A regional education authority equips its technical colleges by tender. It needs a small wheeled robot chassis on which students learn mapping and navigation in classrooms and corridors. Classes share the robots, so each one is carried between rooms by two hands, charged between lessons, and opened for repair by a technician with hexagon keys and a screwdriver. Bids are compared on price and on how easily single parts can be replaced: this is a middle-priced product, and a costly one would lose.

The course software runs on a compute module of 55 × 40 mm on a carrier board of 85 × 56 mm (holes 58 × 49 mm), which the authority already uses. The carrier's USB and network sockets must be usable with the robot closed. Students must be able to read and set the robot from a standing position, without a laptop.

The maker is a small printing and electronics workshop. Its printer beds are 250 × 210 mm, it has no money for moulding tools, and one person assembles by hand.

| Need | Target or limit |
|---|---|
| Number | 100 a year |
| Overall size | at most 280 long, 250 wide, 120 mm high |
| Mass with battery | at most 2.2 kg |
| Load on top | 1 kg |
| Speed | at least 0.3 m/s |
| Turning on the spot | within a 500 mm circle |
| Floors, with load | ramps of 1 in 12, cable strips 3 mm high |
| Running time | 2.5 h at a mean 20 W |
| Charging | within 4 h, from the colleges' 24 V adapters (5.5 × 2.5 mm plug) |
| Distance scan | all round, with or without the load |
| Touch display | at least 85 × 45 mm visible |
| Stopping | one outside control stops the drive within 2 s, even if the computer hangs |
| Surroundings | indoors, 10 to 35 °C |

# The design

## What the robot has to survive

At the brief's limits, robot and load weigh 3.2 kg, or 31.4 N. I double that to 63 N for a jerk when it is lifted, or for setting it down on one wheel.

- **Ramp:** 31.4 / 12 = 2.6 N, plus 3% rolling drag, is about 3.6 N.
- **Strip:** a wheel of radius r meeting a step h needs a push of √(r² − (r − h)²) / (r − h) times its load.
- **Hands:** I assume 20 N on the screen and 30 N on a plug; what they do to the prints isn't worked out yet.

## What holds up the front

Two driven wheels on one axle steer by their speed difference, and their encoders give the distance travelled. The front must roll sideways while the robot turns. With the load's middle 68 mm ahead of the drive axle, on a wheelbase of 162.5 mm, the front carries 42% of it and, by estimate, 30% of the robot: 4.1 + 6.5 = 10.6 N.

| Option | At the brief's limits | Result |
|---|---|---|
| 50 mm swivel castors, 15 mm trail | each sweeps 80 mm: beside a 160 mm body, 320 mm wide; below it, the floor rises above 50 mm and the height passes 120 | too big |
| 15 mm ball under the belly | 3 mm strip: 1.33 × 10.6 = 14.1 N, above the 13.8 N of rated push, and a grip of 0.68 at the tyres | may slip |
| Four driven wheels with slanted rollers | two more 216 g motors for two 48 g idle wheels: 1.99 + 0.34 = 2.33 kg | too heavy |
| Two idle 50 mm omni wheels | 0.54 × 10.6 = 5.7 N, a grip of 0.28 | chosen |

The omni wheels have two staggered rows of four rollers, so one row takes over as the other reaches a gap.

## Drive without filling the body

Two gear motors 65 mm long, end to end across a 154 mm interior, would leave 24 mm for an 86 mm battery. Hub motors sit outside the walls. Their mounts reach in 21 mm a side, which leaves 118 mm.

| Each drive wheel | Value |
|---|---|
| Needed on the ramp | 3.6 / 2 × 0.03625 = 0.065 N m |
| Needed on the strip, with 20.8 N on the two tyres | 20.8 × 14.4 / 2 = 150 N mm = 0.15 N m |
| Motor, rated and stalled | 0.25 and 0.85 N m |
| Reducer | none |
| Speed at 98 rpm | π × 0.0725 × 98 / 60 = 0.37 m/s |

The motor's own bearings carry the wheel. Its hub sits in a small separate mount, so another hub pattern changes only that print.

Each omni wheel runs on two 686 bearings and a stainless sleeve. With 63 N on the outer row, 18.7 mm from the support, the sleeve sees 63 × 18.7 / 19.3 mm³ = 61 MPa, against a yield of about 205. The printed socket round it is 11.8 mm long and sees about 12 MPa at its edges. Its lip, 1 mm thick, could split between layers: that has to be worked out and load-tested.

## Scanner height against load space

A 41.3 mm lidar standing on the 92 mm lid would make 133 mm. I sink it through a 52 mm opening, so that it ends at 107.3 mm. The price is that the beam runs about 4 mm above the lid, where any load would hide a sector. A deck therefore carries the load above the lidar, 107.3 + 3 + 4 = 114.3 mm high.

The deck stands on four 7 mm posts. The rear ones, 82 mm from the lidar's middle, hide 4.9° each, and the front ones, at 136 mm, 2.9° each: 15.6° in all. Twice the load in the middle of the deck gives 20 × 160 / 4 / 411 mm³ = 2 MPa and, by estimate, a sag of 1 to 2 mm. The fan's grille keeps 18 mm of air above it.

The display could lie flat, but the deck would hide it. It goes on a nose sloped at 45°, readable from above. Touching it means bending down unless the robot is on a table, so each robot is to come with a wireless hand keypad, at some cost.

## Stacking the inside

The battery lies on the floor between the drive wheels, with the lidar above it. Further forward, the control board is at 24 mm, its tallest plug ends at 42, the computer tray starts at 52 and the fan's screw heads end at 86.8. The lid's underside there is at 88. A grille over the fan, front vents and back vents pass the air.

Handles are part of the lid. Six M3 screws enter brass columns that run down to nuts in the base, so lifting doesn't pull on the side walls. Openings 10 mm deep would take fingertips only, and the robot could be dropped. These are 30 mm deep over at least 92 mm, for a whole hand, which takes steep ends and makes the lid 160 + 2 × (30 + 10) = 240 mm wide. The tyres come within 16 mm of the bars, and only 58 mm of the shorter opening lies ahead of them, so fingers can touch a turning tyre: each needs a guard, still to be drawn.

The longer handle's 10 × 6 mm bar spans at most 119 mm. Half of 63 N gives 31.4 × 119 / 4 / 60 = 16 MPa, and its layers run along it. If all of that half pulls beside one end, the arm there sees 31.4 × 35 / 60 = 18 MPa at the wall.

## Pieces and how they are made

A hundred robots can't pay for moulds, and eleven prints a robot is about 22 a week. PETG bears more warmth beside the cooler and motors than PLA. Prints need flat beds, 45° roofs and short bridges. Steel nuts click into printed slots, so repairs don't wear out plastic threads.

| Piece | Material | Process | What it asks of the shape |
|---|---|---|---|
| Base | PETG | printed on its floor | 244.3 mm long, to fit the bed |
| Motor mount, 2 | PETG | printed on its feet | 45° roof |
| Lid | PETG | printed face down | lips and ribs on the inside |
| Load deck | PETG | printed face down | posts stand up |
| Front panel | PETG | printed face down | bevel and posts at 45° |
| Screen frame, computer tray | PETG | printed flat | nut pockets and slots |
| Lidar mount | PETG | printed seat down | counterbores open upward |
| Back panel | PETG | printed on its outer face | feet stand up |
| Battery retainer | PETG | printed on its side | layers follow the bends |
| Control board | FR4 | etched and soldered | keyed sockets |
| Stub axle, 2 | stainless steel 304 | turned | all round one axis |
| Screen pads, 2; battery pad | foam | laser-cut | plain strips |

Bought: motors with tyres, omni wheels, lidar, 4.3 inch display, computer and cooler, battery, button, aerial, charging socket, connectors, spacers, sleeves, screws and the keypad.

## Power, leads and stopping

Four cells in series give 14.4 V × 4.5 Ah = 65 Wh, against 50 Wh needed. The rest covers converter losses and the early cut-off. Two stalled motors draw 5.6 A and the supply is planned for 8 A, so the main fuse is 10 A.

Motor leads leave through the fixed hubs, so nothing twists, and forks on the floor hold them. A clamp on the tray relieves the computer's power lead. A flat ribbon feeds the screen.

Releasing the power button brakes the wheels, and a timer cuts the motor supply about a second later, whatever the software does.

## Putting it together and repairing it

1. Click the nuts into the base.
2. Screw each motor to its mount on the bench, slide it through the wall and screw it down from above. Bolt on the omni wheels from outside.
3. Fit the button, battery, columns, lidar and back panel.
4. Fit the control board, tray and computer, then the leads, with the battery plug last.
5. Fit the front panel with its screen. Stand four sleeves on the lidar's mount, then fit the lid with its deck, and the aerial.

Six screws open the lid; a long key reaches the rear four through holes in the deck. These four also hold the lidar's mount, through plain sleeves. Threaded columns there would need a 5.5 mm spanner, which the brief's tools don't include. A drive wheel takes longer: the sleeves and the lidar lift out first. Once its lead is unplugged, two screws from above free the wheel with its mount. The nuts of the button, charging socket and aerial need 18, 14 and 8 mm spanners, also outside the brief's tools: I must ask the buyer to allow them.

## Check against the brief

| Target | Verdict |
|---|---|
| 100 a year | to be tested: print times |
| Size | met: 247.5 × 240 × 114.3 mm |
| Mass | to be tested: 1.99 kg by estimate, which leaves 0.21 kg for the brake shoes and tyre guards |
| 1 kg load | to be tested: by calculation, the handles see 18 MPa when lifted, and more at their sharp inner corners, which need a radius, and the deck 2 MPa |
| Speed | to be tested on a low battery; 0.37 m/s by rating |
| Turning circle | met: 2 × (√(102.5² + 181²) + 6.5) = 429 mm |
| Ramp | met: 0.065 of 0.25 N m |
| 3 mm strip | to be tested, crossed straight: the tyres need a grip of 0.43 |
| 2.5 h | to be tested, with the brake coils drawing too |
| Charging | to be tested: 4.5 Ah / 1.5 A = 3 h, plus the tail, if the buyer confirms that the adapters give 1.2 A |
| Scan all round | missed while the robot stands still, as the posts hide 15.6° of the 360° until it turns, and their shadows have to be masked and tested; the rest is to be tested, as the middle of the beam clears the lid by only about 4 mm, while the loaded deck stays 110.3 − 96 = 14 mm above it |
| Display | size met: 95 × 54 mm; reading it while standing is to be tested, and so is setting it with the keypad, as the touch screen alone would miss this unless the robot is on a table |
| Computer and sockets | met: they open through the right wall, seen from the front, 0.5 mm behind its outer face |
| Stopping | to be tested on the level: about 1 s if the controller brakes; if its program hangs, coasting at 3% drag adds 0.37 / 0.29 = 1.3 s, a miss until the brake shoes are in; missed on a ramp, where the robot rolls once the motor supply is cut |
| 10 to 35 °C | to be tested, with the fan running |
| Price | not costed; needed before the bid |

I accept these weak spots, except where I name a change, a test or a question:

- The brakes are electric, so a robot switched off on a ramp rolls away. The hub motors have no free shaft, so a sprung shoe that the motor supply lifts must press on each tyre from behind, with at least (2.6 + 3.2 × 0.37) / 2 × 0.03625 = 0.069 N m, to stop the robot within a second on a ramp too; its coil will draw some power. Its spring, coil, pivot and room behind the tyre have to be worked out.
- There is no separate emergency stop; the power button also shuts the computer down.
- Four wheels without suspension can rock on an uneven floor. A strip crossed aslant has to be tested; if a drive wheel slips, the front axle must pivot.
- Anything pushed in under the deck can cover the lidar's beam or the fan's grille.
- While the robot stands still, the deck's posts leave four gaps in its scan, 15.6° in all. This miss stays open: either the buyer allows it, or the deck needs other supports.
- The motor hub must be measured before its mounts are printed.

To the buyer: the model that follows doesn't have the brake shoes, the tyre guards, the radii in the handles' corners or the keypad yet. I won't release it before they are in and tested.

design.py (build123d, millimetres) builds the pieces and their assembly, and ends with product, the parts list, where each made piece names the folder of its shop programs. Its other words: bodies: what moves as one, the first standing still; joins: how the copies of a body hold; joints: a tree, each at 0 in the pose drawn; holds_by: the pair that keeps a setting, or hand, or load; flexible: thin and springy; rolls: how it runs on the floor; cables: drawn only; order: each copy with the way it comes from, and how far; show: about six seconds of the product at work; along: threaded on before the wire is fixed; carries: the load of its use; yearly: how many are made in a year; spec: the ratings, loads, sizes and flows of such a product; turn: leaves its place by turning; drives: what moves each axis; tools: tool points with their payload. Part 1 of 2:

FILE: design.py
"""A printed differential-drive robot with two hub motors, two idle omni wheels, a lidar and a touch screen."""

import math

from build123d import *


SIDES = (-1, 1)
UP, DOWN = (Align.CENTER, Align.CENTER, Align.MIN), (Align.CENTER, Align.CENTER, Align.MAX)
ADD, CUT = Mode.ADD, Mode.SUBTRACT

# Body: the origin lies on the floor under the top of the sloped front
BODY_W, LID_L, TOP, BELLY = 160, 186, 92, 14
WALL, FLOOR = 3, 4
BASE_TURN = 90
SEAM, BED_CHAMFER, LEAD_IN, LAYER, BRIDGE = 0.25, 0.3, 0.5, 0.25, 9.5
HALF, INNER, FLOOR_TOP = BODY_W / 2, BODY_W / 2 - WALL, BELLY + FLOOR
RIB_T, RIB_H, CROSS_RIBS = 2, 3, (-35, -18)  # on both sides of the front axle

# Fastenings: ISO 4762 screws, ISO 4032 nuts in pockets
CAP = {2: (3.8, 1.5), 2.5: (4.5, 2), 3: (5.5, 2.5)}  # head, key
NUT = {2.5: (5, 2), 3: (5.5, 2.4)}  # across flats, height
CLEAR, COUNTERBORE = {2.5: 2.9, 3: 3.4}, {2.5: 5.2, 3: 6.2}
NUT_PLAY, POST_HOLE, BOSS_D, GRIP = 0.3, 7.5, 10, 3  # GRIP: plastic under a head or over a nut
NUT_SLOT, SLOT_L, SEAT_HOLE = {2.5: 2.25, 3: 3}, 7, {2.5: 2.7, 3: 3.2}
BARB, BARB_GAP, BARB_R = 0.3, 0.7, 0.4  # a catch behind each nut: how far it stands out, its distance from the nut's flat, and its radius in a pocket
WASHER, WASHER_T = (2.7, 6), 0.5  # ISO 7089 M2.5: bore, outside
SHIM = (3, 6, 0.5)  # DIN 988
SLEEVE = (3.2, 6)  # bore, outside
AXLE_BOLT, SUNK_HEAD = 45, 6.72  # ISO 10642 M3
SPACER_AF, SPACER_STUD, SPACER_DEPTH = 5.5, 6, 8  # tapped so deep that neither a stud nor an M3 x 10 screw bottoms
SHORT_SPACER, TRAY_SPACER, LONG_SPACER = 20, 25, 65

# Lid
LID_T, LID_RIM, LID_CHAMFER, LID_LIP = 4, 6, 0.6, 3
LID_SEAT = TOP - LID_RIM
WALL_TOP = LID_SEAT - SEAM
COLUMN_X, FRONT_COLUMN_Y, COLUMN_PITCH = 70, 5.5, 61
HANDLE_Y, HANDLE_OUT, HANDLE_BAR, HANDLE_LEAN = 88, 40, 10, 0.25  # HANDLE_LEAN: how far the ends close in for each millimetre outward
HANDLE_L = {-1: 140, 1: 128}  # the handle over the ports is the shorter one
GRILLE_AT, GRILLE_D, GRILLE_SLOTS, GRILLE_PITCH, GRILLE_SLOT, GRILLE_TURN = (29, 59), 30, 7, 4.6, 3, -20
LIDAR_HOLE = 52

# Front panel: its own X runs across, Y up the slope and Z out of the face
SLOPE, NOSE, PANEL_T, LIP_T, PANEL_CHAMFER = 45, 61.5, 5, 3, 1
CREST = 0.8  # a land in place of a knife edge
FACE = Location((0, 0, TOP), (SLOPE, 0, 0))
WINDOW, WINDOW_Y, BEVEL = (99.5, 58.5), -36.7, 4.4
SCREEN_SCREWS = [(x, y) for x in (-57.2, 57.2) for y in (-8.2, -70.4)]
PANEL_UPPER, PANEL_LOWER = (-9.5, 67), (-49.7, 27)  # y and height of the seats
VENTS, VENT_PITCH, VENT_W, VENT_H, VENT_LEAN, VENT_Z = 19, 6.7, 3.2, 8, 24, 25.6

# Screen, in the panel's coordinates
GLASS, GLASS_Y, LIT, LIT_Y = (105.5, 67.2, 5), -38.6, (95, 54), -36.4
SCREEN_PCB, FRAME_T, FRAME_W, FRAME_EAR = (72, 52, 1.6), 3, 125, 8
PAD, PAD_R, PAD_FITTED, SCREEN_PAD_X = (12, 60, 3), 2, 2, 46
FRAME_BACK = -(PANEL_T + GLASS[2] + PAD_FITTED + FRAME_T)
SCREEN_NUT_Z = -9.5

# Drive wheels: DDSM210 hub motors with their own tyres; their Z runs outward from the wall's outer face
AXLE_Y, TYRE_D, TYRE_W, TYRE_GAP = 136, 72.5, 20.5, 2
AXLE_Z = TYRE_D / 2
TREADS, TREAD, ROTOR_RECESS = 44, (0.7, 1.6, 6), (12, 0.5)  # a shoulder groove's depth, width and length
HUB_D, HUB_FLAT, HUB_IN, HUB_PCD, HUB_BORE = 21, 8.5, 4, 15, 5
MOTOR_PAD, MOTOR_PAD_W, MOTOR_EAVES, MOTOR_FRAME, MOTOR_RIB = 9, 34, 5, 4, 6  # the mount's plate, and the frame round its window
MOTOR_FOOT, MOTOR_FOOT_SCREW = (21, 30), (15, 9.5)  # inward from the wall's outer face, and across
ROTOR_D, MAGNET_OD, MAGNET_ID, STATOR_D, STATOR_BORE, TEETH, POLES = 64, 60, 55, 54, 24, 18, 20
STACK = (11, 18)
MOTOR_HOLES = [(HUB_PCD / 2 * math.cos(math.radians(a)), HUB_PCD / 2 * math.sin(math.radians(a))) for a in (90, 210, 330)]
BEARING_6800, BEARING_686 = (10, 12.9, 16.1, 19, 5), (6, 8.2, 10.8, 13, 5)  # bore, lands, outside, width
MOTOR_BEARING_Z = (2.5, 16)

# Omni wheels, with Z as for the motors
OMNI_Y, OMNI_D, ROLLERS, ROLLER_D, ROLLER_L, ROLLER_PIN = -26.5, 50, 4, 13, 22, (2, 26)
OMNI_Z, ROLLER_R = OMNI_D / 2, (OMNI_D - ROLLER_D) / 2
OMNI_ROWS, OMNI_HUB, SPOKE_W, SPOKE_R, ROLLER_GAP = (9.5, 22.5), (4, 28.5), 9.5, 24.2, 0.4
OMNI_TURN = {-1: 8, 1: 23}
END_PLAY, SHAFT_IN, SHAFT_STEP, SHAFT_HEAD = 0.4, 8, (8, 0.6), (12, 1.5)
SHAFT_D = BEARING_686[0] - 0.02  # slips through the inner rings, which stand still under the load
SHAFT_SHOULDER = OMNI_HUB[1] + END_PLAY / 2
SHAFT_END = SHAFT_SHOULDER + SHAFT_STEP[1] + SHAFT_HEAD[1]
SHAFT_BORE, SHAFT_CHAMFER = 3.2, 0.4
AXLE_BLOCK, AXLE_BLOCK_W, AXLE_CONE, SOCKET_PLAY, PUSH_PLAY = 17, 13, (17, BEARING_686[1]), 0.3, 0.2
AXLE_NUT_Z = -(SHAFT_IN + SHIM[2] + GRIP)

# Lidar (RPLIDAR C1: 55.6 square, 41.3 high, M2.5 on a 43 square)
LIDAR_Y, LIDAR_W, LIDAR_BASE, LIDAR_H, LIDAR_D, LIDAR_PITCH = 133, 55.6, 23.1, 41.3, 50, 43
LIDAR_SHOULDER, LIDAR_EDGE = (4, 3), 1.5  # the bevel round its top, wide and high, and the radius of its edges
LIDAR_FLOOR, LIDAR_STACK, LIDAR_MAGNET, LIDAR_BEARING_Z = 6, (10, 14), (27, 30), 16.5
LIDAR_Z = LID_SEAT - SHORT_SPACER
MOUNT_T, MOUNT_SEAT, MOUNT_BEAM, MOUNT_GRIP = 5, 2, 14, 2.5
REAR_COLUMNS = [(s * COLUMN_X, LIDAR_Y + t * COLUMN_PITCH / 2) for s in SIDES for t in SIDES]
FRONT_COLUMNS = [(s * COLUMN_X, FRONT_COLUMN_Y) for s in SIDES]
REAR_FOOT, FRONT_FOOT = LIDAR_Z - MOUNT_SEAT - 2 * SHORT_SPACER, LID_SEAT - LONG_SPACER
LIDAR_HOLES = [(s * LIDAR_PITCH / 2, t * LIDAR_PITCH / 2) for s in SIDES for t in SIDES]

# Load deck, which keeps a load above the lidar's beam
DECK, DECK_Y, DECK_R, DECK_POST, DECK_KEY = (154, 172, 4), 96, 6, 7, 7  # DECK_KEY: holes for the rear lid screws and their key
DECK_Z = LIDAR_Z + LIDAR_H + 3
DECK_HEAD, DECK_NUT = DECK_Z + 0.7, 2  # the seat of the screws' heads, and the plastic over their nuts in the lid
DECK_POSTS = [(s * COLUMN_X, y) for s in SIDES for y in (16, 176)]

# Battery (four 21700 cells side by side) and back panel
BATTERY, BATTERY_PLAY, BATTERY_STOP = (86, 74, 23), 0.5, 5  # the pack at its largest
RETAINER_X, RETAINER_W, RETAINER_LEG, RETAINER_T = 53, 24, 4, 6
FOOT_Z = FLOOR_TOP + 6
BATTERY_PAD_T, BATTERY_PAD_FITTED = 5, 3.25  # squeezed 35% by the largest pack, and 11% by one that is 21.8 thick
RETAINER_ROOF = FLOOR_TOP + BATTERY[2] + BATTERY_PAD_FITTED
BACK_T, BACK_Y, BACK_SCREW, BACK_FOOT, BACK_VENTS, GUIDE, GUIDE_TOP = 4, 180, (56, 173.5), 11, 13, 3, 56
JACK_AT, JACK_NECK, JACK_FLATS, JACK_LEN = (-45, 50), 12, 11, 14  # charging socket 5.5 x 2.5, M12

# Right wall: power button (16 mm), SMA bulkhead (1/4-36), and the carrier's USB-A and RJ45 sockets
BUTTON_AT, BUTTON_D, BUTTON_HEAD, BUTTON_CAP, BUTTON_TRAVEL, BUTTON_DEPTH = (20, 74.5), 16, (18, 2), 12, 2.5, 26
SMA_AT, SMA_D, SMA_PITCH, SMA_AF, SMA_OUT, SMA_SEAT = (18, 32), 6.35, 0.706, 8, 9, (4.6, 2)
SMA_COLLAR, SMA_PAD, COIL = 2, 14, (47, 12, 10)  # COIL: the x, radius and pitch of its lead's spare turns
ELBOW_Z, ELBOW, ANTENNA_D, ANTENNA_L = 16.5, 7, 8, 42
USB, USB_Y, RJ45, RJ45_Y, PORT_OUT, PORT_PLAY = (17, 14, 7), (-19, -1), (21, 16, 13.5), 17.75, 3, 0.5

# Computer: carrier 85 x 56 with holes at 58 x 49, module 55 x 40 with holes at 48 x 33
PCB_T = 1.6
CARRIER, CARRIER_AT = (85, 56), (34, 62, 63)
CARRIER_HOLES = [(x, y) for x in (-39, 19) for y in (-24.5, 24.5)]
MODULE, MODULE_AT, MODULE_LIFT, CHIP_H = (55, 40, 1.2), (-6, -1.5), 1.5, 1.8
THERMAL_T, THERMAL_FITTED = 1, 0.8
MODULE_HOLES = [(s * 24, t * 16.5) for s in SIDES for t in SIDES]
UFL_AT, UFL_D, UFL_H, UFL_MATED, UFL_TAIL, SINK_NOTCH = (16, -18), 2, 1.6, 2.5, 4, (9, 5)  # U.FL aerial socket and plug
SINK_BASE, SINK_LOW, SINK_HIGH, FAN_S, FAN_T = 2.5, 5.5, 10, 30, 10
FAN_HOLES, FAN_HOLE = [(s * 12, t * 12) for s in SIDES for t in SIDES], 3.2
SSD, SSD_X, SSD_DROP, CELL, CELL_AT = (42, 22, 0.8), -28, 1.5, (12.5, 2), (32, 0)  # M.2 2242, CR1220
SSD_NOTCH, SSD_SHOULDER, SSD_SCREW = 3.5, (3.3, 0.6), (5.5, 0.8, 3)  # M.2: the card's notch, the post's shoulder in it, and the wafer-head M2 screw
HEADER_AT, USB_C_X, RIBBON_X, FAN_SOCKET = (-10, 24.5), -28, -12, (-38.5, 10)
USB_C_Z, USB_C_MOUTH, HEADER_WAYS, HEADER_PITCH, HEADER_PIN = PCB_T + 1.6, (8.3, 2.5), 20, 2.54, 0.64
HEADER_KEYS = (13, 22)  # spare pins, one in each row, that are cut off, and blanked in the plug
HEADER_PINS = [(((n - 1) // 2 - (HEADER_WAYS - 1) / 2) * HEADER_PITCH, ((n - 1) % 2 - 0.5) * HEADER_PITCH) for n in range(1, 2 * HEADER_WAYS + 1) if n not in HEADER_KEYS]
TRAY_Z, TRAY_T, TRAY_NUT = 52, 3, 2
POWER_LEAD, CLAMP_AT, CLAMP_FOOT, CLAMP_DROP = 3.5, (-46, -36.5), 9, 3.7
TRAY_LEGS, TRAY_POSTS = ([(x, CARRIER_AT[1] + t * 16) for t in SIDES] for x in (13, COLUMN_X))

# Control board and its keyed connectors
BOARD, BOARD_MID, BOARD_R, BOARD_AT, BOARD_HOLE = (70, 100), 10, 3, (-29, 34, 24), 3.2  # BOARD_MID: the y of its outline's middle
BOARD_HOLES = [(s * 31, BOARD_MID + t * 46) for s in SIDES for t in SIDES]
FAMILY = {  # pitch, housing past the end pins, its front and back, its height, height with the plug, pin, hole
    "XT30": (5, 2.6, -2.6, 2.6, 8, 16, 1.5, 1.8),
    "VH": (3.96, 2.9, -5.2, 4.5, 9.7, 16.5, 1.4, 1.7),
    "XH": (2.5, 2.45, -3.4, 2.35, 7, 9.8, 0.7, 0.95),
}
CONNECTORS = {  # family, ways, middle on the board, turn
    "battery": ("XT30", 2, (-20, 34), 0),
    "left motor": ("XH", 4, (-3, 34), 0),
    "right motor": ("XH", 4, (11, 34), 0),
    "supply": ("VH", 2, (-19, -33), 0),
    "lidar": ("XH", 5, (-3, -34), 0),
    "link": ("XH", 6, (16, -34), 0),
    "button": ("XH", 3, (-30, 2), -90),
    "charge": ("XH", 2, (-22, 53), 180),
}
VH_PEG = (1.45, (-3.48, 3.4))  # hole for the peg that lets the VH header in one way only
CONTACT_GRIP = 0.02  # of a plug's spring contacts
CABLE_GUIDES, FORK, FORK_GAP = [(s * 53, 113) for s in SIDES], (6, 8, 13), 2.8

# Seats of the upright screws and spacers in the base
PANEL_SEATS = [(s * COLUMN_X, y, z) for y, z in (PANEL_LOWER, PANEL_UPPER) for s in SIDES]
RETAINER_SEATS, BACK_SEATS = ([(s * x, y, FOOT_Z) for s in SIDES] for x, y in ((RETAINER_X, AXLE_Y), BACK_SCREW))
BOARD_SEATS = [(x + BOARD_AT[0], y + BOARD_AT[1], BOARD_AT[2]) for x, y in BOARD_HOLES]
COLUMN_SEATS = [(x, y, FRONT_FOOT) for x, y in FRONT_COLUMNS] + [(x, y, REAR_FOOT) for x, y in REAR_COLUMNS]
LEG_SEATS, POST_SEATS = [(x, y, TRAY_Z - TRAY_SPACER) for x, y in TRAY_LEGS], [(x, y, TRAY_Z) for x, y in TRAY_POSTS]
MOUNT_SEATS = [(s * (HALF - MOTOR_FOOT_SCREW[0]), AXLE_Y + t * MOTOR_FOOT_SCREW[1], FOOT_Z) for s in SIDES for t in SIDES]
SLOT_NUTS = sorted(COLUMN_SEATS[2:] + MOUNT_SEATS + LEG_SEATS + POST_SEATS + BOARD_SEATS + RETAINER_SEATS + BACK_SEATS + PANEL_SEATS)
LEFT_NUTS = sum(x < 0 for x, _, _ in SLOT_NUTS)


# ---------------------------------------------------------------- features

def rod(d, z0, z1, at=((0, 0),), mode=ADD):
    with Locations(*[(x, y, z0) for x, y in at]):
        Cylinder(d / 2, z1 - z0, align=UP, mode=mode)


def block(w, l, z0, z1, at=((0, 0),), mode=ADD):
    with Locations(*[(x, y, z0) for x, y in at]):
        Box(w, l, z1 - z0, align=UP, mode=mode)


def hexagon(af, z0, z1, at=((0, 0),), mode=ADD):
    with BuildSketch(Plane.XY.offset(z0)) as section:
        with Locations(*at):
            RegularPolygon(af / 2, 6, major_radius=False)
    extrude(section.sketch, amount=z1 - z0, mode=mode)


def turned(*profile, mode=ADD):
    """A profile of (radius, z) revolved about Z."""
    with BuildSketch(Plane.XZ) as section:
        Polygon(*profile, align=None)
    revolve(section.sketch, Axis.Z, mode=mode)


def nut_seat(size, z, top, at=((0, 0),), mode=CUT):
    """The screw's way over a nut, all of straight bridges that print without support: one layer of three, which seat the nut, then three more across their corners."""
    for across, sides, turn, z0, z1 in ((SEAT_HOLE[size], 3, 0, z, z + LAYER), (CLEAR[size], 6, 30, z + LAYER, top)):
        with BuildSketch(Plane.XY.offset(z0)) as opening:
            with Locations(*at):
                RegularPolygon(across / 2, sides, major_radius=False, rotation=turn)
        extrude(opening.sketch, amount=z1 - z0, mode=mode)


def nut_way(size, plane):
    """A nut's pocket and the slot that leads to it from -X: a flared mouth, whose ramps end in two barbs that the nut clicks past."""
    half = (NUT[size][0] + NUT_PLAY) / 2
    flat = half * math.tan(math.radians(30))
    side = [(flat, half), (-flat, half), (-flat - BARB_GAP, half - BARB), (-SLOT_L, half + 2 * LEAD_IN)]
    with BuildSketch(plane, mode=Mode.PRIVATE) as way_in:
        Polygon((2 * flat, 0), *side, *[(x, -y) for x, y in reversed(side)], align=None)
    return way_in.sketch


def nut_slots(size, grip, depth, seats):
    """Screw holes under these seats, with slots that take their nuts from the side that faces the middle and keep them when the screws are out."""
    with BuildPart(mode=Mode.PRIVATE) as room:
        extrude(nut_way(size, Plane.XY.offset(-grip)), amount=-NUT_SLOT[size])
        hexagon(CLEAR[size], -depth, -grip)  # room for the screw's tip
        nut_seat(size, -grip, 0, mode=ADD)
    with Locations(*[Location(seat, 0 if seat[0] > 0 else 180) for seat in seats]):
        add(room.part, mode=CUT)


def nut_pocket(bottom, z, top, at):
    """Pockets that take their M3 nuts from below, past two round barbs that keep them in."""
    af = NUT[3][0] + NUT_PLAY
    hexagon(af, bottom, z, at, CUT)
    with BuildSketch(Plane.XY.offset(bottom)) as mouth:
        with Locations(*at):
            RegularPolygon(af / 2 + BED_CHAMFER, 6, major_radius=False)
    extrude(mouth.sketch, amount=BED_CHAMFER, taper=45, mode=CUT)
    with Locations(*[Location((x, y + t * (af / 2 - BARB + BARB_R), z - NUT[3][1] - BARB_GAP), (0, 90, 0)) for x, y in at for t in SIDES]):
        Cylinder(BARB_R, af / 2)
    nut_seat(3, z, top, at)


def bosses(seats):
    """Bosses on the floor, each an even wall round an M3 nut."""
    for top in sorted({z for _, _, z in seats}):
        hexagon(BOSS_D, FLOOR_TOP, top, [(x, y) for x, y, z in seats if z == top])


def wall_posts(seats):
    """Posts of one height that stiffen the side walls, each with an M3 nut."""
    face = COLUMN_X - BOSS_D / 2
    block(INNER - face, BOSS_D, FLOOR_TOP, seats[0][2], [(math.copysign((INNER + face) / 2, x), y) for x, y, _ in seats])


def gable(plane, play):
    """The outline of a motor mount about the axle: it stands on its sill, under a 45 degree roof that prints without support."""
    half, sill = MOTOR_PAD_W / 2 + play, FOOT_Z - AXLE_Z
    ridge = MOTOR_EAVES + (MOTOR_PAD_W - BRIDGE) / 2 + play
    side = [(half, sill), (half, MOTOR_EAVES + play / 2), (BRIDGE / 2 + play / 2, ridge)]
    with BuildSketch(plane, mode=Mode.PRIVATE) as outline:
        Polygon(*side, *[(-x, y) for x, y in reversed(side)], align=None)
    return outline.sketch


def hub_seat(plane, play):
    """The outline round a motor's hub: keyed by a flat below, with a 45 degree roof that prints without support."""
    seat, flat, roof = HUB_D / 2 + play, HUB_FLAT + play, HUB_D / 2 + play + 0.4
    foot, knee = math.sqrt(seat ** 2 - flat ** 2), seat * math.sqrt(0.5)
    with BuildSketch(plane, mode=Mode.PRIVATE) as outline:
        with BuildLine():
            Line((-foot, -flat), (foot, -flat))
            RadiusArc((foot, -flat), (knee, knee), -seat)
            Polyline((knee, knee), (2 * knee - roof, roof), (roof - 2 * knee, roof), (-knee, knee))
            RadiusArc((-knee, knee), (-foot, -flat), -seat)
        make_face()
    return outline.sketch


def on_wall(side, y, z):
    """A place on a side wall's outer face: Z outward, Y up."""
    return Plane((side * HALF, y, z), (0, side, 0), (side, 0, 0)).location


def shifted(places, by):
    return [(x + by[0], y + by[1]) for x, y in places]


def under_slope(depth, y):
    """The height at y of a plane that lies so deep under the front face."""
    return TOP + y * math.tan(math.radians(SLOPE)) - depth / math.cos(math.radians(SLOPE))


def pins_of(family, ways):
    return [((k - (ways - 1) / 2) * FAMILY[family][0], 0) for k in range(ways)]


def on_board(name):
    at, turn = CONNECTORS[name][2:]
    return Location((*at, PCB_T), (0, 0, turn))


# ---------------------------------------------------------------- printed pieces

def make_base():
    front, depth = -NOSE + LIP_T + SEAM, PANEL_T + SEAM
    knee = (WALL_TOP - under_slope(depth, 0)) / math.tan(math.radians(SLOPE))
    with BuildPart() as base:
        with BuildSketch(Plane.YZ):
            Polygon((front, BELLY), (LID_L, BELLY), (LID_L, WALL_TOP), (knee, WALL_TOP), (front, under_slope(depth, front)), align=None)
        extrude(amount=HALF, both=True)
        chamfer(base.edges().filter_by(Axis.Z).group_by(Axis.Y)[-1], PANEL_CHAMFER)
        chamfer(base.edges().group_by(Axis.Z)[0], BED_CHAMFER)
        block(2 * INNER, 3 * LID_L, FLOOR_TOP, TOP, mode=CUT)
        block(2 * INNER, RIB_T, FLOOR_TOP, FLOOR_TOP + RIB_H, [(0, y) for y in CROSS_RIBS])
        block(BATTERY[0] - 20, WALL, FLOOR_TOP, FLOOR_TOP + BATTERY_STOP, [(0, AXLE_Y + s * (BATTERY[1] / 2 + BATTERY_PLAY + WALL / 2)) for s in SIDES])  # the battery's end stops
        block(BATTERY[0], RIB_T, FLOOR_TOP, FLOOR_TOP + RIB_H, [(0, BACK_Y - SEAM - RIB_T / 2)])  # backs the lower edge of the back panel
        for s in SIDES:
            # framed window for the motor mount, behind the tyre, with a sill for its feet and two ribs that stop it
            motor, across = Plane(on_wall(s, AXLE_Y, AXLE_Z)), MOTOR_PAD_W + 2 * MOTOR_FRAME
            rib = (across - MOTOR_FOOT[1]) / 2 - SOCKET_PLAY
            block(MOTOR_FOOT[0] - WALL, across, FLOOR_TOP, FOOT_Z, [(s * (HALF - (MOTOR_FOOT[0] + WALL) / 2), AXLE_Y)])
            block(MOTOR_RIB, rib, FOOT_Z, AXLE_Z + MOTOR_EAVES, [(s * (HALF - MOTOR_PAD - MOTOR_RIB / 2), AXLE_Y + t * (across - rib) / 2) for t in SIDES])
            extrude(gable(motor, MOTOR_FRAME), amount=-MOTOR_PAD)
            extrude(gable(motor, PUSH_PLAY), amount=-MOTOR_PAD, mode=CUT)
            loft([gable(motor, PUSH_PLAY + LEAD_IN), gable(motor.offset(-LEAD_IN), PUSH_PLAY)], ruled=True, mode=CUT)
            # front axle block, with a cone that meets only the inner ring of the wheel's bearing, and the bolt's nut in a slot from above
            axle, socket, nose = Plane(on_wall(s, OMNI_Y, OMNI_Z)), (SHIM[1] + PUSH_PLAY) / 2, OMNI_HUB[0] - END_PLAY / 2
            block(AXLE_BLOCK - WALL, AXLE_BLOCK_W, FLOOR_TOP, OMNI_Z + AXLE_BLOCK_W / 2, [(s * (HALF - (AXLE_BLOCK + WALL) / 2), OMNI_Y)])
            with Locations(axle):
                Cone(AXLE_CONE[0] / 2, AXLE_CONE[1] / 2, nose, align=UP)
                Cylinder(CLEAR[3] / 2, AXLE_BLOCK, align=DOWN, mode=CUT)
            with Locations(axle.offset(nose)):
                Cylinder(socket, SHAFT_IN + SHIM[2] + nose, align=DOWN, mode=CUT)
                Cone(socket, socket + BED_CHAMFER, BED_CHAMFER, align=DOWN, mode=CUT)
            extrude(nut_way(3, Plane(axle.location * Location((0, 0, AXLE_NUT_Z), -90))), amount=-NUT_SLOT[3], mode=CUT)
            # guides of the back panel
            block(GUIDE, RIB_T - SEAM, FLOOR_TOP, GUIDE_TOP, [(s * (INNER - GUIDE / 2), BACK_Y + BACK_T / 2 + t * (BACK_T + RIB_T + SEAM) / 2) for t in SIDES])
        chamfer(base.edges().filter_by(Axis.X).filter_by_position(Axis.Y, BACK_Y - 2 * SEAM, BACK_Y + BACK_T + 2 * SEAM).group_by(Axis.Z)[-1], LEAD_IN)
        wall_posts(PANEL_SEATS[2:])
        wall_posts(POST_SEATS)
        bosses(PANEL_SEATS[:2] + COLUMN_SEATS + LEG_SEATS + BOARD_SEATS + RETAINER_SEATS + BACK_SEATS)
        block(*FORK[:2], FLOOR_TOP, FLOOR_TOP + FORK[2], [(x + t * (FORK_GAP + FORK[0]) / 2, y) for x, y in CABLE_GUIDES for t in SIDES])  # forks that grip the motor leads
        block(SMA_COLLAR, SMA_PAD, FLOOR_TOP, SMA_AT[1] + SMA_PAD / 2, [(INNER - SMA_COLLAR / 2, SMA_AT[0])])  # keeps the bulkhead from turning
        with BuildSketch(Plane(on_wall(1, *SMA_AT)).offset(-WALL)):
            RegularPolygon((SMA_AF + SOCKET_PLAY) / 2, 6, major_radius=False)
        extrude(amount=-SMA_COLLAR, mode=CUT)
        with BuildSketch(Plane(on_wall(1, 0, 0))):
            with Locations(BUTTON_AT):
                Circle(BUTTON_D / 2 + 0.15)
            with Locations(SMA_AT):
                Circle(SMA_D / 2 + 0.15)
            for (_, wide, high), y in [(USB, y) for y in USB_Y] + [(RJ45, RJ45_Y)]:
                with Locations((CARRIER_AT[1] + y, CARRIER_AT[2] + PCB_T + high / 2)):
                    Rectangle(wide + 2 * PORT_PLAY, high + 2 * PORT_PLAY)
                    with Locations((0, high / 2 + PORT_PLAY)):  # 45 degree shoulders shorten the bridge
                        Trapezoid(wide + 2 * PORT_PLAY, (wide - BRIDGE) / 2 + PORT_PLAY, 45, align=(Align.CENTER, Align.MIN))
        extrude(amount=-WALL, mode=CUT)
        nut_pocket(BELLY, FRONT_FOOT - GRIP, FRONT_FOOT, FRONT_COLUMNS)  # these bosses are too low for a slot
        nut_slots(3, GRIP, POST_HOLE, [seat for seat in SLOT_NUTS if seat not in BOARD_SEATS])
        nut_slots(3, GRIP, POST_HOLE + GRIP - PCB_T, BOARD_SEATS)
    with BuildPart() as lengthwise:  # its own X runs along the robot, as along the printer's bed
        add(base.part, rotation=(0, 0, -BASE_TURN))
    return lengthwise.part


def make_motor_mount():  # screwed to its motor on the bench; X runs outward from the wall's outer face, and the origin is on the axle
    face, sill = Plane.YZ, FOOT_Z - AXLE_Z
    reach, across = MOTOR_FOOT
    with BuildPart() as mount:
        extrude(gable(face, 0), amount=-MOTOR_PAD)
        block(reach, across, sill, sill + GRIP, [(-reach / 2, 0)])
        chamfer(mount.edges().filter_by(Axis.Z).group_by(Axis.X)[0], LEAD_IN)
        with BuildSketch(*[Plane.XZ.offset(t * (across - RIB_T) / 2) for t in SIDES]):
            Polygon((LEAD_IN - reach, sill + GRIP), (-MOTOR_PAD, sill + GRIP), (-MOTOR_PAD, MOTOR_EAVES), align=None)
        extrude(amount=RIB_T / 2, both=True)
        extrude(hub_seat(face, SOCKET_PLAY / 2), amount=-HUB_IN, mode=CUT)
        loft([hub_seat(face, SOCKET_PLAY / 2 + LEAD_IN), hub_seat(face.offset(-LEAD_IN), SOCKET_PLAY / 2)], ruled=True, mode=CUT)
        with BuildSketch(face):
            half = HUB_BORE / 2  # the motor's lead is laid into this slot from below, with its plug on
            Polygon((half, sill), (half, 1), (0, 1 + half), (-half, 1), (-half, sill), align=None)
            with Locations(*MOTOR_HOLES):
                Circle(CLEAR[2.5] / 2)
        extrude(amount=-reach, mode=CUT)
        rod(CLEAR[3], sill, sill + GRIP, [(-MOTOR_FOOT_SCREW[0], t * MOTOR_FOOT_SCREW[1]) for t in SIDES], CUT)
    return mount.part


def make_lid():
    def handle(s, length, out):
        end = length / 2 - HANDLE_LEAN * out
        return [(s * HALF, HANDLE_Y - s * length / 2), (s * (HALF + out), HANDLE_Y - s * end), (s * (HALF + out), HANDLE_Y + s * end), (s * HALF, HANDLE_Y + s * length / 2)]

    columns = FRONT_COLUMNS + REAR_COLUMNS
    with BuildPart() as lid:
        with BuildSketch():
            Polygon((HALF, CREST + SEAM), *handle(1, HANDLE_L[1], HANDLE_OUT), (HALF, LID_L), (-HALF, LID_L), *handle(-1, HANDLE_L[-1], HANDLE_OUT), (-HALF, CREST + SEAM), align=None)
        extrude(amount=-LID_RIM)
        chamfer(lid.edges().filter_by(Axis.Z).group_by(Axis.Y)[-1], PANEL_CHAMFER)
        chamfer([e for e in lid.edges().group_by(Axis.Z)[-1] if e.center().Y > CREST + 2 * SEAM], LID_CHAMFER)
        with BuildSketch():
            for s in SIDES:
                Polygon(*handle(s, HANDLE_L[s] - 2 * math.hypot(1, HANDLE_LEAN) * HANDLE_BAR, HANDLE_OUT - HANDLE_BAR), align=None)
        extrude(amount=-LID_RIM, mode=CUT)
        block(2 * (COLUMN_X - BOSS_D / 2), LID_L - 14, -LID_RIM, -LID_T, [(0, LID_L / 2)], CUT)  # leaves a thick rim under the screws
        block(2 * (COLUMN_X - BOSS_D / 2), RIB_T, -LID_RIM, -LID_T, [(0, HANDLE_Y + 10)])
        block(WALL, 24, -LID_RIM - LID_LIP, -LID_RIM, [(s * (INNER - 2 * SEAM - WALL / 2), y) for s in SIDES for y in (52, LIDAR_Y)])  # lips that locate it between the walls
        block(BATTERY[0], WALL, -LID_RIM - LID_LIP, -LID_T, [(0, BACK_Y - 2 * SEAM - WALL / 2)])  # backs the upper edge of the back panel
        chamfer(lid.edges().group_by(Axis.Z)[0], LEAD_IN)
        block(LIDAR_W + 2, LIDAR_W + 2, -LID_RIM, LIDAR_Z + LIDAR_BASE + 0.9 - TOP, [(0, LIDAR_Y)], CUT)  # room for the lidar's base
        rod(LIDAR_HOLE, -LID_RIM, 0, [(0, LIDAR_Y)], CUT)
        rod(CLEAR[3], -LID_RIM, 0, columns, CUT)
        rod(COUNTERBORE[3], GRIP - LID_RIM, 0, columns, CUT)
        nut_pocket(-LID_RIM, -DECK_NUT, 0, DECK_POSTS)
        with BuildSketch(Plane(Location((*GRILLE_AT, 0), (0, 0, GRILLE_TURN)))):
            with GridLocations(0, GRILLE_PITCH, 1, GRILLE_SLOTS):
                Rectangle(GRILLE_D + 2, GRILLE_SLOT)
            Circle(GRILLE_D / 2, mode=Mode.INTERSECT)
        extrude(amount=-LID_RIM, mode=CUT)
    return lid.part


def make_load_deck():  # Z = 0 is its underside
    with BuildPart() as deck:
        with BuildSketch():
            with Locations((0, DECK_Y)):
                RectangleRounded(*DECK[:2], DECK_R)
        extrude(amount=DECK[2])
        chamfer(deck.edges().group_by(Axis.Z)[-1], LID_CHAMFER)
        rod(DECK_POST, TOP - DECK_Z, 0, DECK_POSTS)
        rod(CLEAR[3], TOP - DECK_Z, DECK[2], DECK_POSTS, CUT)
        rod(COUNTERBORE[3], DECK_HEAD - DECK_Z, DECK[2], DECK_POSTS, CUT)
        rod(DECK_KEY, 0, DECK[2], REAR_COLUMNS, CUT)
    return deck.part


def make_front_panel():
    def upright(plane):
        return Plane(FACE.inverse() * plane.location)

    lip = -NOSE + LIP_T
    with BuildPart() as panel:
        with BuildSketch(upright(Plane.YZ)):
            Polygon((-NOSE, BELLY), (lip, BELLY), (lip, under_slope(PANEL_T, lip)), (CREST, under_slope(PANEL_T, CREST)), (CREST, TOP), (0, TOP), (-NOSE, under_slope(0, -NOSE)), align=None)
        extrude(amount=HALF, both=True)
        outer = [e for e in panel.edges() if abs(e.center().X) > HALF - 0.1 and (e.center().Z > -0.1 or (FACE * Pos(e.center())).position.Y < 0.1 - NOSE)]
        chamfer(outer, PANEL_CHAMFER)
        for y, seat in (PANEL_UPPER, PANEL_LOWER):  # upright wells down to the base's seats
            wells = [(s * COLUMN_X, y) for s in SIDES]
            with BuildPart(mode=Mode.PRIVATE) as posts:
                with BuildSketch(upright(Plane.XY.offset(seat))):
                    with Locations(*wells):
                        Circle(BOSS_D / 2)
                extrude(amount=TOP - seat)
                split(bisect_by=Plane.XY.offset(-1), keep=Keep.BOTTOM)
            add(posts.part)
            for d, z in ((CLEAR[3], seat), (COUNTERBORE[3], seat + GRIP)):
                with BuildSketch(upright(Plane.XY.offset(z))):
                    with Locations(*wells):
                        Circle(d / 2)
                extrude(amount=TOP - z, mode=CUT)
        with BuildSketch():
            with Locations((0, WINDOW_Y)):
                Rectangle(WINDOW[0] + 2 * BEVEL, WINDOW[1] + 2 * BEVEL)
        with BuildSketch(Plane.XY.offset(-BEVEL)):
            with Locations((0, WINDOW_Y)):
                Rectangle(*WINDOW)
        loft(ruled=True, mode=CUT)
        block(*WINDOW, -PANEL_T, 0, [(0, WINDOW_Y)], CUT)
        rod(CLEAR[3], -PANEL_T, 0, SCREEN_SCREWS, CUT)
        rod(COUNTERBORE[3] - 0.2, -GRIP, 0, SCREEN_SCREWS, CUT)
        lean = VENT_H / 2 * math.tan(math.radians(VENT_LEAN))
        with BuildSketch(upright(Plane((0, -NOSE, VENT_Z), (1, 0, 0), (0, -1, 0)))) as vents:
            with GridLocations(VENT_PITCH, 0, VENTS, 1):
                Polygon((lean - VENT_W / 2, -VENT_H / 2), (lean + VENT_W / 2, -VENT_H / 2), (VENT_W / 2 - lean, VENT_H / 2), (-VENT_W / 2 - lean, VENT_H / 2), align=None)
            fillet(vents.vertices(), 0.8)
        extrude(amount=-(LIP_T + PANEL_T), mode=CUT)
    return panel.part


def make_screen_frame():
    top, bottom = SCREEN_SCREWS[0][1] + FRAME_EAR / 2, GLASS_Y - GLASS[1] / 2 - 3
    with BuildPart() as frame:
        with BuildSketch(Plane.XY.offset(FRAME_BACK)):
            with Locations((0, (top + bottom) / 2)):
                RectangleRounded(FRAME_W, top - bottom, 3)
        extrude(amount=-FRAME_BACK - PANEL_T)
        block(GLASS[0] + 0.8, GLASS[1] + 4, FRAME_BACK + FRAME_T, 0, [(0, GLASS_Y + 1.6)], CUT)
        block(FRAME_W, SCREEN_SCREWS[0][1] - SCREEN_SCREWS[1][1] - 2 * FRAME_EAR, -PANEL_T - 3, 0, [(0, GLASS_Y)], CUT)
        block(60, RIB_T, FRAME_BACK, -PANEL_T - 2.5, [(0, GLASS_Y + (GLASS[1] + RIB_T) / 2 + SOCKET_PLAY)])  # stop for the glass's upper edge
        with BuildSketch(Plane.XY.offset(FRAME_BACK)):
            with Locations((0, GLASS_Y)):
                RectangleRounded(SCREEN_PCB[0] + 4, SCREEN_PCB[1] + 4, 3)
        extrude(amount=FRAME_T, mode=CUT)
        nut_pocket(FRAME_BACK, SCREEN_NUT_Z, -PANEL_T, SCREEN_SCREWS)
    return frame.part


def make_lidar_mount():
    columns = shifted(REAR_COLUMNS, (0, -LIDAR_Y))
    with BuildPart() as mount:
        with BuildSketch() as plan:
            Rectangle(2 * COLUMN_X, LIDAR_W)
            with Locations(*[(s * (COLUMN_X - 1), 0) for s in SIDES]):
                Rectangle(MOUNT_BEAM, COLUMN_PITCH + MOUNT_BEAM)
            fillet(plan.vertices(), 3)
            with Locations(*[(s * 47, 0) for s in SIDES]):
                RectangleRounded(24, 32, 5, mode=CUT)  # a driver reaches the battery retainer's screws
            Circle(14, mode=CUT)
        extrude(amount=-MOUNT_T)
        rod(CLEAR[3], -MOUNT_T, 0, columns, CUT)
        rod(7.5, -MOUNT_T, -MOUNT_SEAT, columns, CUT)
        rod(CLEAR[2.5], -MOUNT_T, 0, LIDAR_HOLES, CUT)
        rod(COUNTERBORE[2.5], -MOUNT_T, -MOUNT_GRIP, LIDAR_HOLES, CUT)
    return mount.part


def make_back_panel():
    with BuildPart() as back:
        block(2 * (INNER - 2 * SEAM), BACK_T, FLOOR_TOP + 2 * SEAM, WALL_TOP - SEAM, [(0, BACK_T / 2)])
        reach = BACK_Y - BACK_SCREW[1] + BOSS_D / 2
        block(BACK_FOOT, reach, FOOT_Z, FOOT_Z + GRIP, [(s * BACK_SCREW[0], -reach / 2) for s in SIDES])
        with BuildSketch(*[Plane.YZ.offset(s * BACK_SCREW[0] + t * (BACK_FOOT - RIB_T) / 2) for s in SIDES for t in SIDES]):
            Polygon((-reach, FOOT_Z + GRIP), (0, FOOT_Z + GRIP), (0, FOOT_Z + GRIP + reach), align=None)
        extrude(amount=RIB_T / 2, both=True)
        rod(CLEAR[3], FOOT_Z, FOOT_Z + GRIP, [(s * BACK_SCREW[0], BACK_SCREW[1] - BACK_Y) for s in SIDES], CUT)
        with BuildSketch(Plane.XZ):
            with Locations((0, 72)):
                with GridLocations(VENT_PITCH, 0, BACK_VENTS, 1):
                    SlotOverall(14, 3, rotation=90 + VENT_LEAN)
        extrude(amount=-BACK_T, mode=CUT)
        with BuildSketch(Plane.XZ):
            with Locations(JACK_AT):
                Circle(JACK_NECK / 2 + 0.15)
                Rectangle(2 * JACK_NECK, JACK_FLATS + 0.3, mode=Mode.INTERSECT)
        extrude(amount=-BACK_T, mode=CUT)
    return back.part


def make_battery_retainer():
    leg, toe, high = BATTERY[0] / 2 + BATTERY_PLAY, RETAINER_X + BOSS_D / 2, RETAINER_ROOF - FOOT_Z
    with BuildPart() as retainer:
        with BuildSketch(Plane.XZ) as section:
            half = [(leg, high), (leg, 0), (toe, 0), (toe, GRIP), (leg + RETAINER_LEG, GRIP), (leg + RETAINER_LEG, high + RETAINER_T)]
            Polygon(*half, *[(-x, z) for x, z in reversed(half)], align=None)
            fillet(section.vertices().group_by(Axis.Y)[-1], 2 * RETAINER_LEG)
            fillet(section.vertices().filter_by(lambda v: abs(abs(v.X) - leg) < 0.01 and v.Y > 1), RETAINER_LEG)
        extrude(amount=RETAINER_W / 2, both=True)
        rod(CLEAR[3], 0, GRIP, [(s * RETAINER_X, 0) for s in SIDES], CUT)
    return retainer.part


def make_computer_tray():
    screws, high = shifted(TRAY_LEGS + TRAY_POSTS, (-CARRIER_AT[0], -CARRIER_AT[1])), CARRIER_AT[2] - TRAY_Z
    with BuildPart() as tray:
        with BuildSketch():
            with Locations((-1.5, 0)):
                RectangleRounded(CARRIER[0] + 2, CARRIER[1] + 4, 4)
            with Locations((5, 0)):
                RectangleRounded(46, 30, 5, mode=CUT)  # air to the solid-state drive
            with Locations((CLAMP_AT[0] + CLAMP_FOOT / 4, CLAMP_AT[1] + CLAMP_FOOT / 2)):
                Rectangle(1.5 * CLAMP_FOOT, 2 * CLAMP_FOOT)
        extrude(amount=TRAY_T)
        block(CLAMP_FOOT, CLAMP_FOOT, TRAY_T, high + USB_C_Z - CLAMP_DROP, [CLAMP_AT])  # seat of the power lead's clamp
        with Locations(*[(x, y, TRAY_T) for x, y in CARRIER_HOLES]):
            Cone(5.5, 3.5, high - TRAY_T, align=UP)
        rod(CLEAR[3], 0, TRAY_T, screws, CUT)
        nut_slots(2.5, TRAY_NUT, high, [(x, y, high) for x, y in CARRIER_HOLES])
    return tray.part


# ---------------------------------------------------------------- other made pieces

def shaft_profile():
    """The stub axle's outside, as (radius, z), from its inner end to its head."""
    r, step, head, c = SHAFT_D / 2, SHAFT_STEP[0] / 2, SHAFT_HEAD[0] / 2, SHAFT_CHAMFER
    under = SHAFT_SHOULDER + SHAFT_STEP[1]
    return [(r - c, -SHAFT_IN), (r, c - SHAFT_IN), (r, SHAFT_SHOULDER), (step, SHAFT_SHOULDER), (step, under), (head, under), (head, SHAFT_END - c), (head - c, SHAFT_END)]


def make_stub_axle():
    with BuildPart() as axle:
        turned((0, -SHAFT_IN), *shaft_profile(), (0, SHAFT_END))
        rod(SHAFT_BORE, -SHAFT_IN, SHAFT_END, mode=CUT)
        turned((0, SHAFT_END - SUNK_HEAD / 2), (SUNK_HEAD / 2, SHAFT_END), (0, SHAFT_END), mode=CUT)
    return axle.part


def foam_strip(thickness):
    with BuildPart() as pad:
        with BuildSketch():
            RectangleRounded(PAD[0], PAD[1], PAD_R)
        extrude(amount=thickness)
    return pad.part


def make_foam_pad():
    return foam_strip(PAD[2])


def make_battery_pad():
    return foam_strip(BATTERY_PAD_T)


def make_control_board():
    with BuildPart() as board:
        with BuildSketch():
            with Locations((0, BOARD_MID)):
                RectangleRounded(*BOARD, BOARD_R)
            with Locations(*BOARD_HOLES):
                Circle(BOARD_HOLE / 2, mode=CUT)
            for family, ways, at, turn in CONNECTORS.values():
                with Locations(Location(at, turn)):
                    with Locations(*pins_of(family, ways)):
                        Circle(FAMILY[family][7] / 2, mode=CUT)
                    if family == "VH":
                        with Locations(VH_PEG[1]):
                            Circle(VH_PEG[0] / 2, mode=CUT)
        extrude(amount=PCB_T)
    return board.part


# ---------------------------------------------------------------- hub motor (bought)

def make_motor_hub():
    inner, outer = MOTOR_BEARING_Z
    with BuildPart() as hub:
        turned((0, -HUB_IN), (HUB_D / 2 - 0.5, -HUB_IN), (HUB_D / 2, 0.5 - HUB_IN), (HUB_D / 2, TYRE_GAP), (6.2, TYRE_GAP), (6.2, inner), (5, inner), (5, inner + 5), (6.2, inner + 5), (6.2, STACK[0]),
               (STATOR_BORE / 2, STACK[0]), (STATOR_BORE / 2, outer - 1), (4, outer - 1), (4, outer), (3, outer), (3, outer + 5), (0, outer + 5))
        block(HUB_D, HUB_D, -HUB_IN, TYRE_GAP, [(0, -HUB_FLAT - HUB_D / 2)], CUT)
        rod(2.5, -HUB_IN, TYRE_GAP - 0.3, MOTOR_HOLES, CUT)
        rod(HUB_BORE, -HUB_IN, STACK[0], mode=CUT)
    return hub.part


def make_motor_stator():
    with BuildPart() as stator:
        with BuildSketch(Plane.XY.offset(STACK[0])):
            Circle(STATOR_D / 2)
            Circle(STATOR_D / 2 - 1.5, mode=CUT)
            with PolarLocations(STATOR_D / 2, TEETH, 180 / TEETH):
                Rectangle(4, 1.6, mode=CUT)
            with PolarLocations(20.5, TEETH):
                Rectangle(11, 2.6)
            Circle(16)
            Circle(STATOR_BORE / 2, mode=CUT)
        extrude(amount=STACK[1] - STACK[0])
    return stator.part


def make_motor_winding():
    with BuildPart() as winding:
        with BuildSketch(*[Plane(Rot(0, 0, 360 * k / TEETH) * Plane((16.5, 0, sum(STACK) / 2), (0, 1, 0), (1, 0, 0)).location) for k in range(TEETH)]):
            RectangleRounded(5.4, STACK[1] - STACK[0] + 3, 1.4)
            Rectangle(2.6, STACK[1] - STACK[0], mode=CUT)
        extrude(amount=8.5)
    return winding.part


def make_motor_driver():  # drive and encoder electronics
    with BuildPart() as driver:
        rod(46, 8, 9)
        rod(12.4, 8, 9, mode=CUT)
        with Locations((0, 0, 8)):
            with PolarLocations(17, 6):
                Box(5, 5, 1, align=DOWN)
    return driver.part


def make_motor_rotor():
    face, seat = TYRE_GAP + TYRE_W, MOTOR_BEARING_Z[1]
    with BuildPart() as rotor:
        turned((MAGNET_OD / 2, TYRE_GAP + 2.5), (ROTOR_D / 2, TYRE_GAP + 2.5), (ROTOR_D / 2, face), (0, face), (0, face - 1.2), (5.5, face - 1.2), (5.5, seat + 5),
               (6.5, seat + 5), (6.5, seat), (8.5, seat), (8.5, face - 2), (MAGNET_OD / 2, face - 2))
        rod(ROTOR_RECESS[0], face - ROTOR_RECESS[1], face, mode=CUT)
    return rotor.part


def make_motor_cover():
    z = MOTOR_BEARING_Z[0]
    with BuildPart() as cover:
        turned((9.5, z), (ROTOR_D / 2, z), (ROTOR_D / 2, z + 2), (MAGNET_OD / 2, z + 2), (MAGNET_OD / 2, z + 4), (MAGNET_OD / 2 - 1.5, z + 4), (MAGNET_OD / 2 - 1.5, z + 2), (11.5, z + 2), (11.5, z + 5), (9.5, z + 5))
    return cover.part


def make_motor_magnets():
    with BuildPart() as magnets:
        with BuildSketch(Plane.XY.offset(STACK[0] - 0.5)):
            Circle(MAGNET_OD / 2)
            Circle(MAGNET_ID / 2, mode=CUT)
            with PolarLocations(MAGNET_ID / 2, POLES):
                Rectangle(3, 0.8, mode=CUT)
        extrude(amount=STACK[1] - STACK[0] + 1)
    return magnets.part


def make_tyre():
    with BuildPart() as tyre:
        rod(TYRE_D, TYRE_GAP, TYRE_GAP + TYRE_W)
        fillet(tyre.edges().filter_by(GeomType.CIRCLE), 1.2)
        rod(ROTOR_D, TYRE_GAP, TYRE_GAP + TYRE_W, mode=CUT)
        for row, z in enumerate((TYRE_GAP, TYRE_GAP + TYRE_W - TREAD[2])):
            with Locations((0, 0, z)):
                with PolarLocations(TYRE_D / 2, TREADS, 180 / TREADS * row):
                    Box(2 * TREAD[0], *TREAD[1:], align=UP, mode=CUT)
    return tyre.part


def bearing_ring(bore, outside, width):
    with BuildPart() as ring:
        rod(outside, 0, width)
        rod(bore, 0, width, mode=CUT)
    return ring.part


def make_inner_ring(size):
    return bearing_ring(size[0], size[1], size[4])


def make_outer_ring(size):
    return bearing_ring(size[1] + 0.1, size[3], size[4])


# ---------------------------------------------------------------- omni wheel (bought)

def roller_places():
    return [Rot(0, 0, 360 / ROLLERS * (k + row / 2)) * Location((ROLLER_R, 0, z), (90, 0, 0)) for row, z in enumerate(OMNI_ROWS) for k in range(ROLLERS)]


def make_omni_carrier():
    core = ROLLER_R - ROLLER_D / 2 - ROLLER_GAP
    with BuildPart() as carrier:
        for row, z in enumerate(OMNI_ROWS):
            with BuildPart() as spokes:
                rod(2 * SPOKE_R, z - SPOKE_W / 2, z + SPOKE_W / 2)
                fillet(spokes.edges().filter_by(GeomType.CIRCLE), SPOKE_W / 2 - 0.5)
                with Locations((0, 0, z)):
                    with PolarLocations(core + OMNI_D / 2, ROLLERS, 180 / ROLLERS * row):
                        Box(OMNI_D, ROLLER_L + 2 * ROLLER_GAP, ROLLER_D, mode=CUT)
        rod(2 * core - 1, *OMNI_HUB)
        with Locations(*roller_places()):
            Cylinder(ROLLER_PIN[0] / 2, ROLLER_PIN[1], mode=CUT)
        rod(BEARING_686[2] + 0.2, *OMNI_HUB, mode=CUT)
        for z in (OMNI_HUB[0], OMNI_HUB[1] - BEARING_686[4]):
            rod(BEARING_686[3], z, z + BEARING_686[4], mode=CUT)
    return carrier.part


def make_omni_roller():
    end = math.sqrt((OMNI_D / 2) ** 2 - (ROLLER_L / 2) ** 2) - ROLLER_R
    bore = ROLLER_PIN[0] / 2 + 0.05
    with BuildPart() as roller:
        with BuildSketch(Plane.XZ):
            with BuildLine():
                Polyline((end, ROLLER_L / 2), (bore, ROLLER_L / 2), (bore, -ROLLER_L / 2), (end, -ROLLER_L / 2))
                ThreePointArc((end, -ROLLER_L / 2), (ROLLER_D / 2, 0), (end, ROLLER_L / 2))
            make_face()
        revolve(axis=Axis.Z)
    return roller.part


def make_roller_pin():
    with BuildPart() as pin:
        Cylinder(ROLLER_PIN[0] / 2, ROLLER_PIN[1])
    return pin.part


# ---------------------------------------------------------------- lidar, screen, battery (bought)

def make_lidar_base():
    with BuildPart() as base:
        with BuildSketch():
            RectangleRounded(LIDAR_W, LIDAR_W, 7)
        extrude(amount=LIDAR_BASE)
        rod(2.5, 0, 4.5, LIDAR_HOLES, CUT)
        rod(LIDAR_D - 6, LIDAR_FLOOR, LIDAR_BASE, mode=CUT)
        rod(BEARING_6800[1] - 0.5, LIDAR_FLOOR, LIDAR_BEARING_Z)
        rod(BEARING_6800[0], LIDAR_BEARING_Z, LIDAR_BEARING_Z + BEARING_6800[4])
        rod(5, LIDAR_FLOOR, LIDAR_BASE, mode=CUT)  # light passes the readings down through the spindle
    return base.part


def make_lidar_board():
    with BuildPart() as board:
        rod(LIDAR_D - 7, LIDAR_FLOOR, LIDAR_FLOOR + 1)
        rod(BEARING_6800[1] - 0.5, LIDAR_FLOOR, LIDAR_FLOOR + 1, mode=CUT)
        block(4, 3, LIDAR_FLOOR + 1, LIDAR_STACK[0] - 1, [(0, 18)])  # encoder's sensor
        block(5, 5, LIDAR_FLOOR + 1, LIDAR_FLOOR + 2, [(s * 13, -6) for s in SIDES])
    return board.part


def make_lidar_stator():
    with BuildPart() as stator:
        with BuildSketch(Plane.XY.offset(LIDAR_STACK[0])):
            Circle(LIDAR_MAGNET[0] / 2 - 0.5)
            with PolarLocations(12, 9):
                Rectangle(7, 2, mode=CUT)
            Circle((BEARING_6800[1] - 0.5) / 2, mode=CUT)
        extrude(amount=LIDAR_STACK[1] - LIDAR_STACK[0])
    return stator.part


def make_lidar_rotor():
    with BuildPart() as magnets:
        rod(LIDAR_MAGNET[1], *LIDAR_STACK)
        rod(LIDAR_MAGNET[0], *LIDAR_STACK, mode=CUT)
    return magnets.part


def hood_profile(wall):
    r, top = LIDAR_D / 2 - wall, LIDAR_H - wall
    return [(0, LIDAR_BASE), (r, LIDAR_BASE), (r, top - LIDAR_SHOULDER[1]), (r - LIDAR_SHOULDER[0], top), (0, top)]


def make_lidar_window():
    with BuildPart() as hood:
        turned(*hood_profile(0))
        fillet(hood.edges().filter_by(GeomType.CIRCLE).sort_by(Axis.Z)[1:], LIDAR_EDGE)
        turned(*hood_profile(2), mode=CUT)
    return hood.part

def make_lidar_scanner():
    with BuildPart() as scanner:
        rod(LIDAR_D - 8, LIDAR_STACK[0], LIDAR_BASE + 1)
        rod(LIDAR_MAGNET[1], LIDAR_STACK[0], LIDAR_STACK[1] + 1.5, mode=CUT)
        rod(BEARING_6800[3], LIDAR_STACK[1], LIDAR_BEARING_Z + BEARING_6800[4], mode=CUT)
        rod(BEARING_6800[2], LIDAR_BEARING_Z, LIDAR_BASE - 1, mode=CUT)
        block(24, 28, LIDAR_BASE + 1, LIDAR_H - 4)
        with Locations(*[Location((x, -14, LIDAR_BASE + 7), (90, 0, 0)) for x in (-5.5, 5.5)]):
            Cylinder(4, 4, mode=CUT)  # sender and receiver
    return scanner.part


def make_screen_glass():
    with BuildPart() as glass:
        block(*GLASS[:2], -PANEL_T - GLASS[2], -PANEL_T, [(0, GLASS_Y)])
        block(*LIT, -PANEL_T - 1, -PANEL_T, [(0, LIT_Y)], CUT)
    return glass.part


def make_lcd_panel():
    with BuildPart() as lit:
        block(*LIT, -PANEL_T - 1, -PANEL_T, [(0, LIT_Y)])
    return lit.part


def make_screen_board():
    back = -PANEL_T - GLASS[2]
    with BuildPart() as board:
        block(*SCREEN_PCB[:2], back - SCREEN_PCB[2], back, [(0, GLASS_Y)])
        block(21, 5, back - SCREEN_PCB[2] - 2.5, back - SCREEN_PCB[2], [(CARRIER_AT[0] + RIBBON_X, GLASS_Y)])  # DSI socket
        block(10, 10, back - SCREEN_PCB[2] - 1.2, back - SCREEN_PCB[2], [(-10, GLASS_Y)])
    return board.part


def make_battery():
    with BuildPart() as pack:
        with BuildSketch(Plane.XZ):
            RectangleRounded(BATTERY[0], BATTERY[2], 10, align=(Align.CENTER, Align.MIN))
        extrude(amount=BATTERY[1] / 2, both=True)
        fillet(pack.edges().filter_by(lambda e: abs(e.center().Y) > 1), 1.5)
    return pack.part


# ---------------------------------------------------------------- computer (bought); Z = 0 is the carrier's underside

MODULE_Z = PCB_T + MODULE_LIFT
CHIP_TOP = MODULE_Z + MODULE[2] + CHIP_H
SINK_Z = CHIP_TOP + THERMAL_FITTED
FAN_Z = SINK_Z + SINK_LOW


def make_carrier_board():
    with BuildPart() as carrier:
        with BuildSketch():
            RectangleRounded(*CARRIER, 3)
        extrude(amount=PCB_T)
        rod(5, PCB_T, MODULE_Z, shifted(MODULE_HOLES, MODULE_AT))
        rod(5, -SSD_DROP, 0, [(SSD_X, MODULE_AT[1])])
        rod(SSD_SHOULDER[0], -SSD_DROP - SSD_SHOULDER[1], -SSD_DROP, [(SSD_X, MODULE_AT[1])])
        rod(2, -SSD_DROP - SSD_SHOULDER[1], PCB_T, [(SSD_X, MODULE_AT[1])], CUT)
        rod(2.7, 0, MODULE_Z, CARRIER_HOLES + shifted(MODULE_HOLES, MODULE_AT), CUT)
    return carrier.part


def make_carrier_ports():
    face = CARRIER[0] / 2 + PORT_OUT
    with BuildPart() as ports:
        for y in USB_Y:  # USB-A: mouth 12.5 x 5.1
            middle = PCB_T + USB[2] / 2
            block(*USB[:2], PCB_T, PCB_T + USB[2], [(face - USB[0] / 2, y)])
            block(18, 12.5, middle - 2.55, middle + 2.55, [(face, y)], CUT)
            block(8.5, 11, middle + 0.1, middle + 1.9, [(face - 4.75, y)])
        block(*RJ45[:2], PCB_T, PCB_T + RJ45[2], [(face - RJ45[0] / 2, RJ45_Y)])  # RJ45: mouth 11.9 x 6.9, and the latch's notch
        block(28, 11.9, PCB_T + 5, PCB_T + 11.9, [(face, RJ45_Y)], CUT)
        block(28, 6.2, PCB_T + 2, PCB_T + 5, [(face, RJ45_Y)], CUT)
        with BuildSketch(Plane((USB_C_X, -CARRIER[1] / 2 - 0.5, USB_C_Z), (1, 0, 0), (0, -1, 0))):  # USB-C power inlet
            SlotOverall(9, 3.2)
            SlotOverall(*USB_C_MOUTH, mode=CUT)
        extrude(amount=-6.5)
    return ports.part


def make_carrier_headers():
    with BuildPart() as headers:
        block(HEADER_WAYS * HEADER_PITCH, 5, PCB_T, PCB_T + 2.5, [HEADER_AT])  # 40-pin header
        block(HEADER_PIN, HEADER_PIN, PCB_T + 2.5, PCB_T + 8.5, shifted(HEADER_PINS, HEADER_AT))
        block(23, 3, PCB_T, MODULE_Z, shifted([(0, -17), (0, 17)], MODULE_AT))  # the module's two connectors
        block(16, 4, PCB_T, PCB_T + 2.5, [(RIBBON_X, 2.5 - CARRIER[1] / 2)])  # DSI socket
        block(4, 6, PCB_T, PCB_T + 4.5, [FAN_SOCKET])
        block(7, SSD[1], -SSD_DROP - 1.8, 0, [(SSD_X + SSD[0], MODULE_AT[1])])  # M.2 socket
        block(7, SSD[1] - 2, -SSD_DROP - SSD[2], -SSD_DROP, [(SSD_X + SSD[0] - 3.5, MODULE_AT[1])], CUT)
        block(5, SSD[1] - 2, -SSD_DROP - SSD[2] - 0.4, -SSD_DROP, [(SSD_X + SSD[0] - 3.5, MODULE_AT[1])], CUT)  # the card goes in aslant
    return headers.part
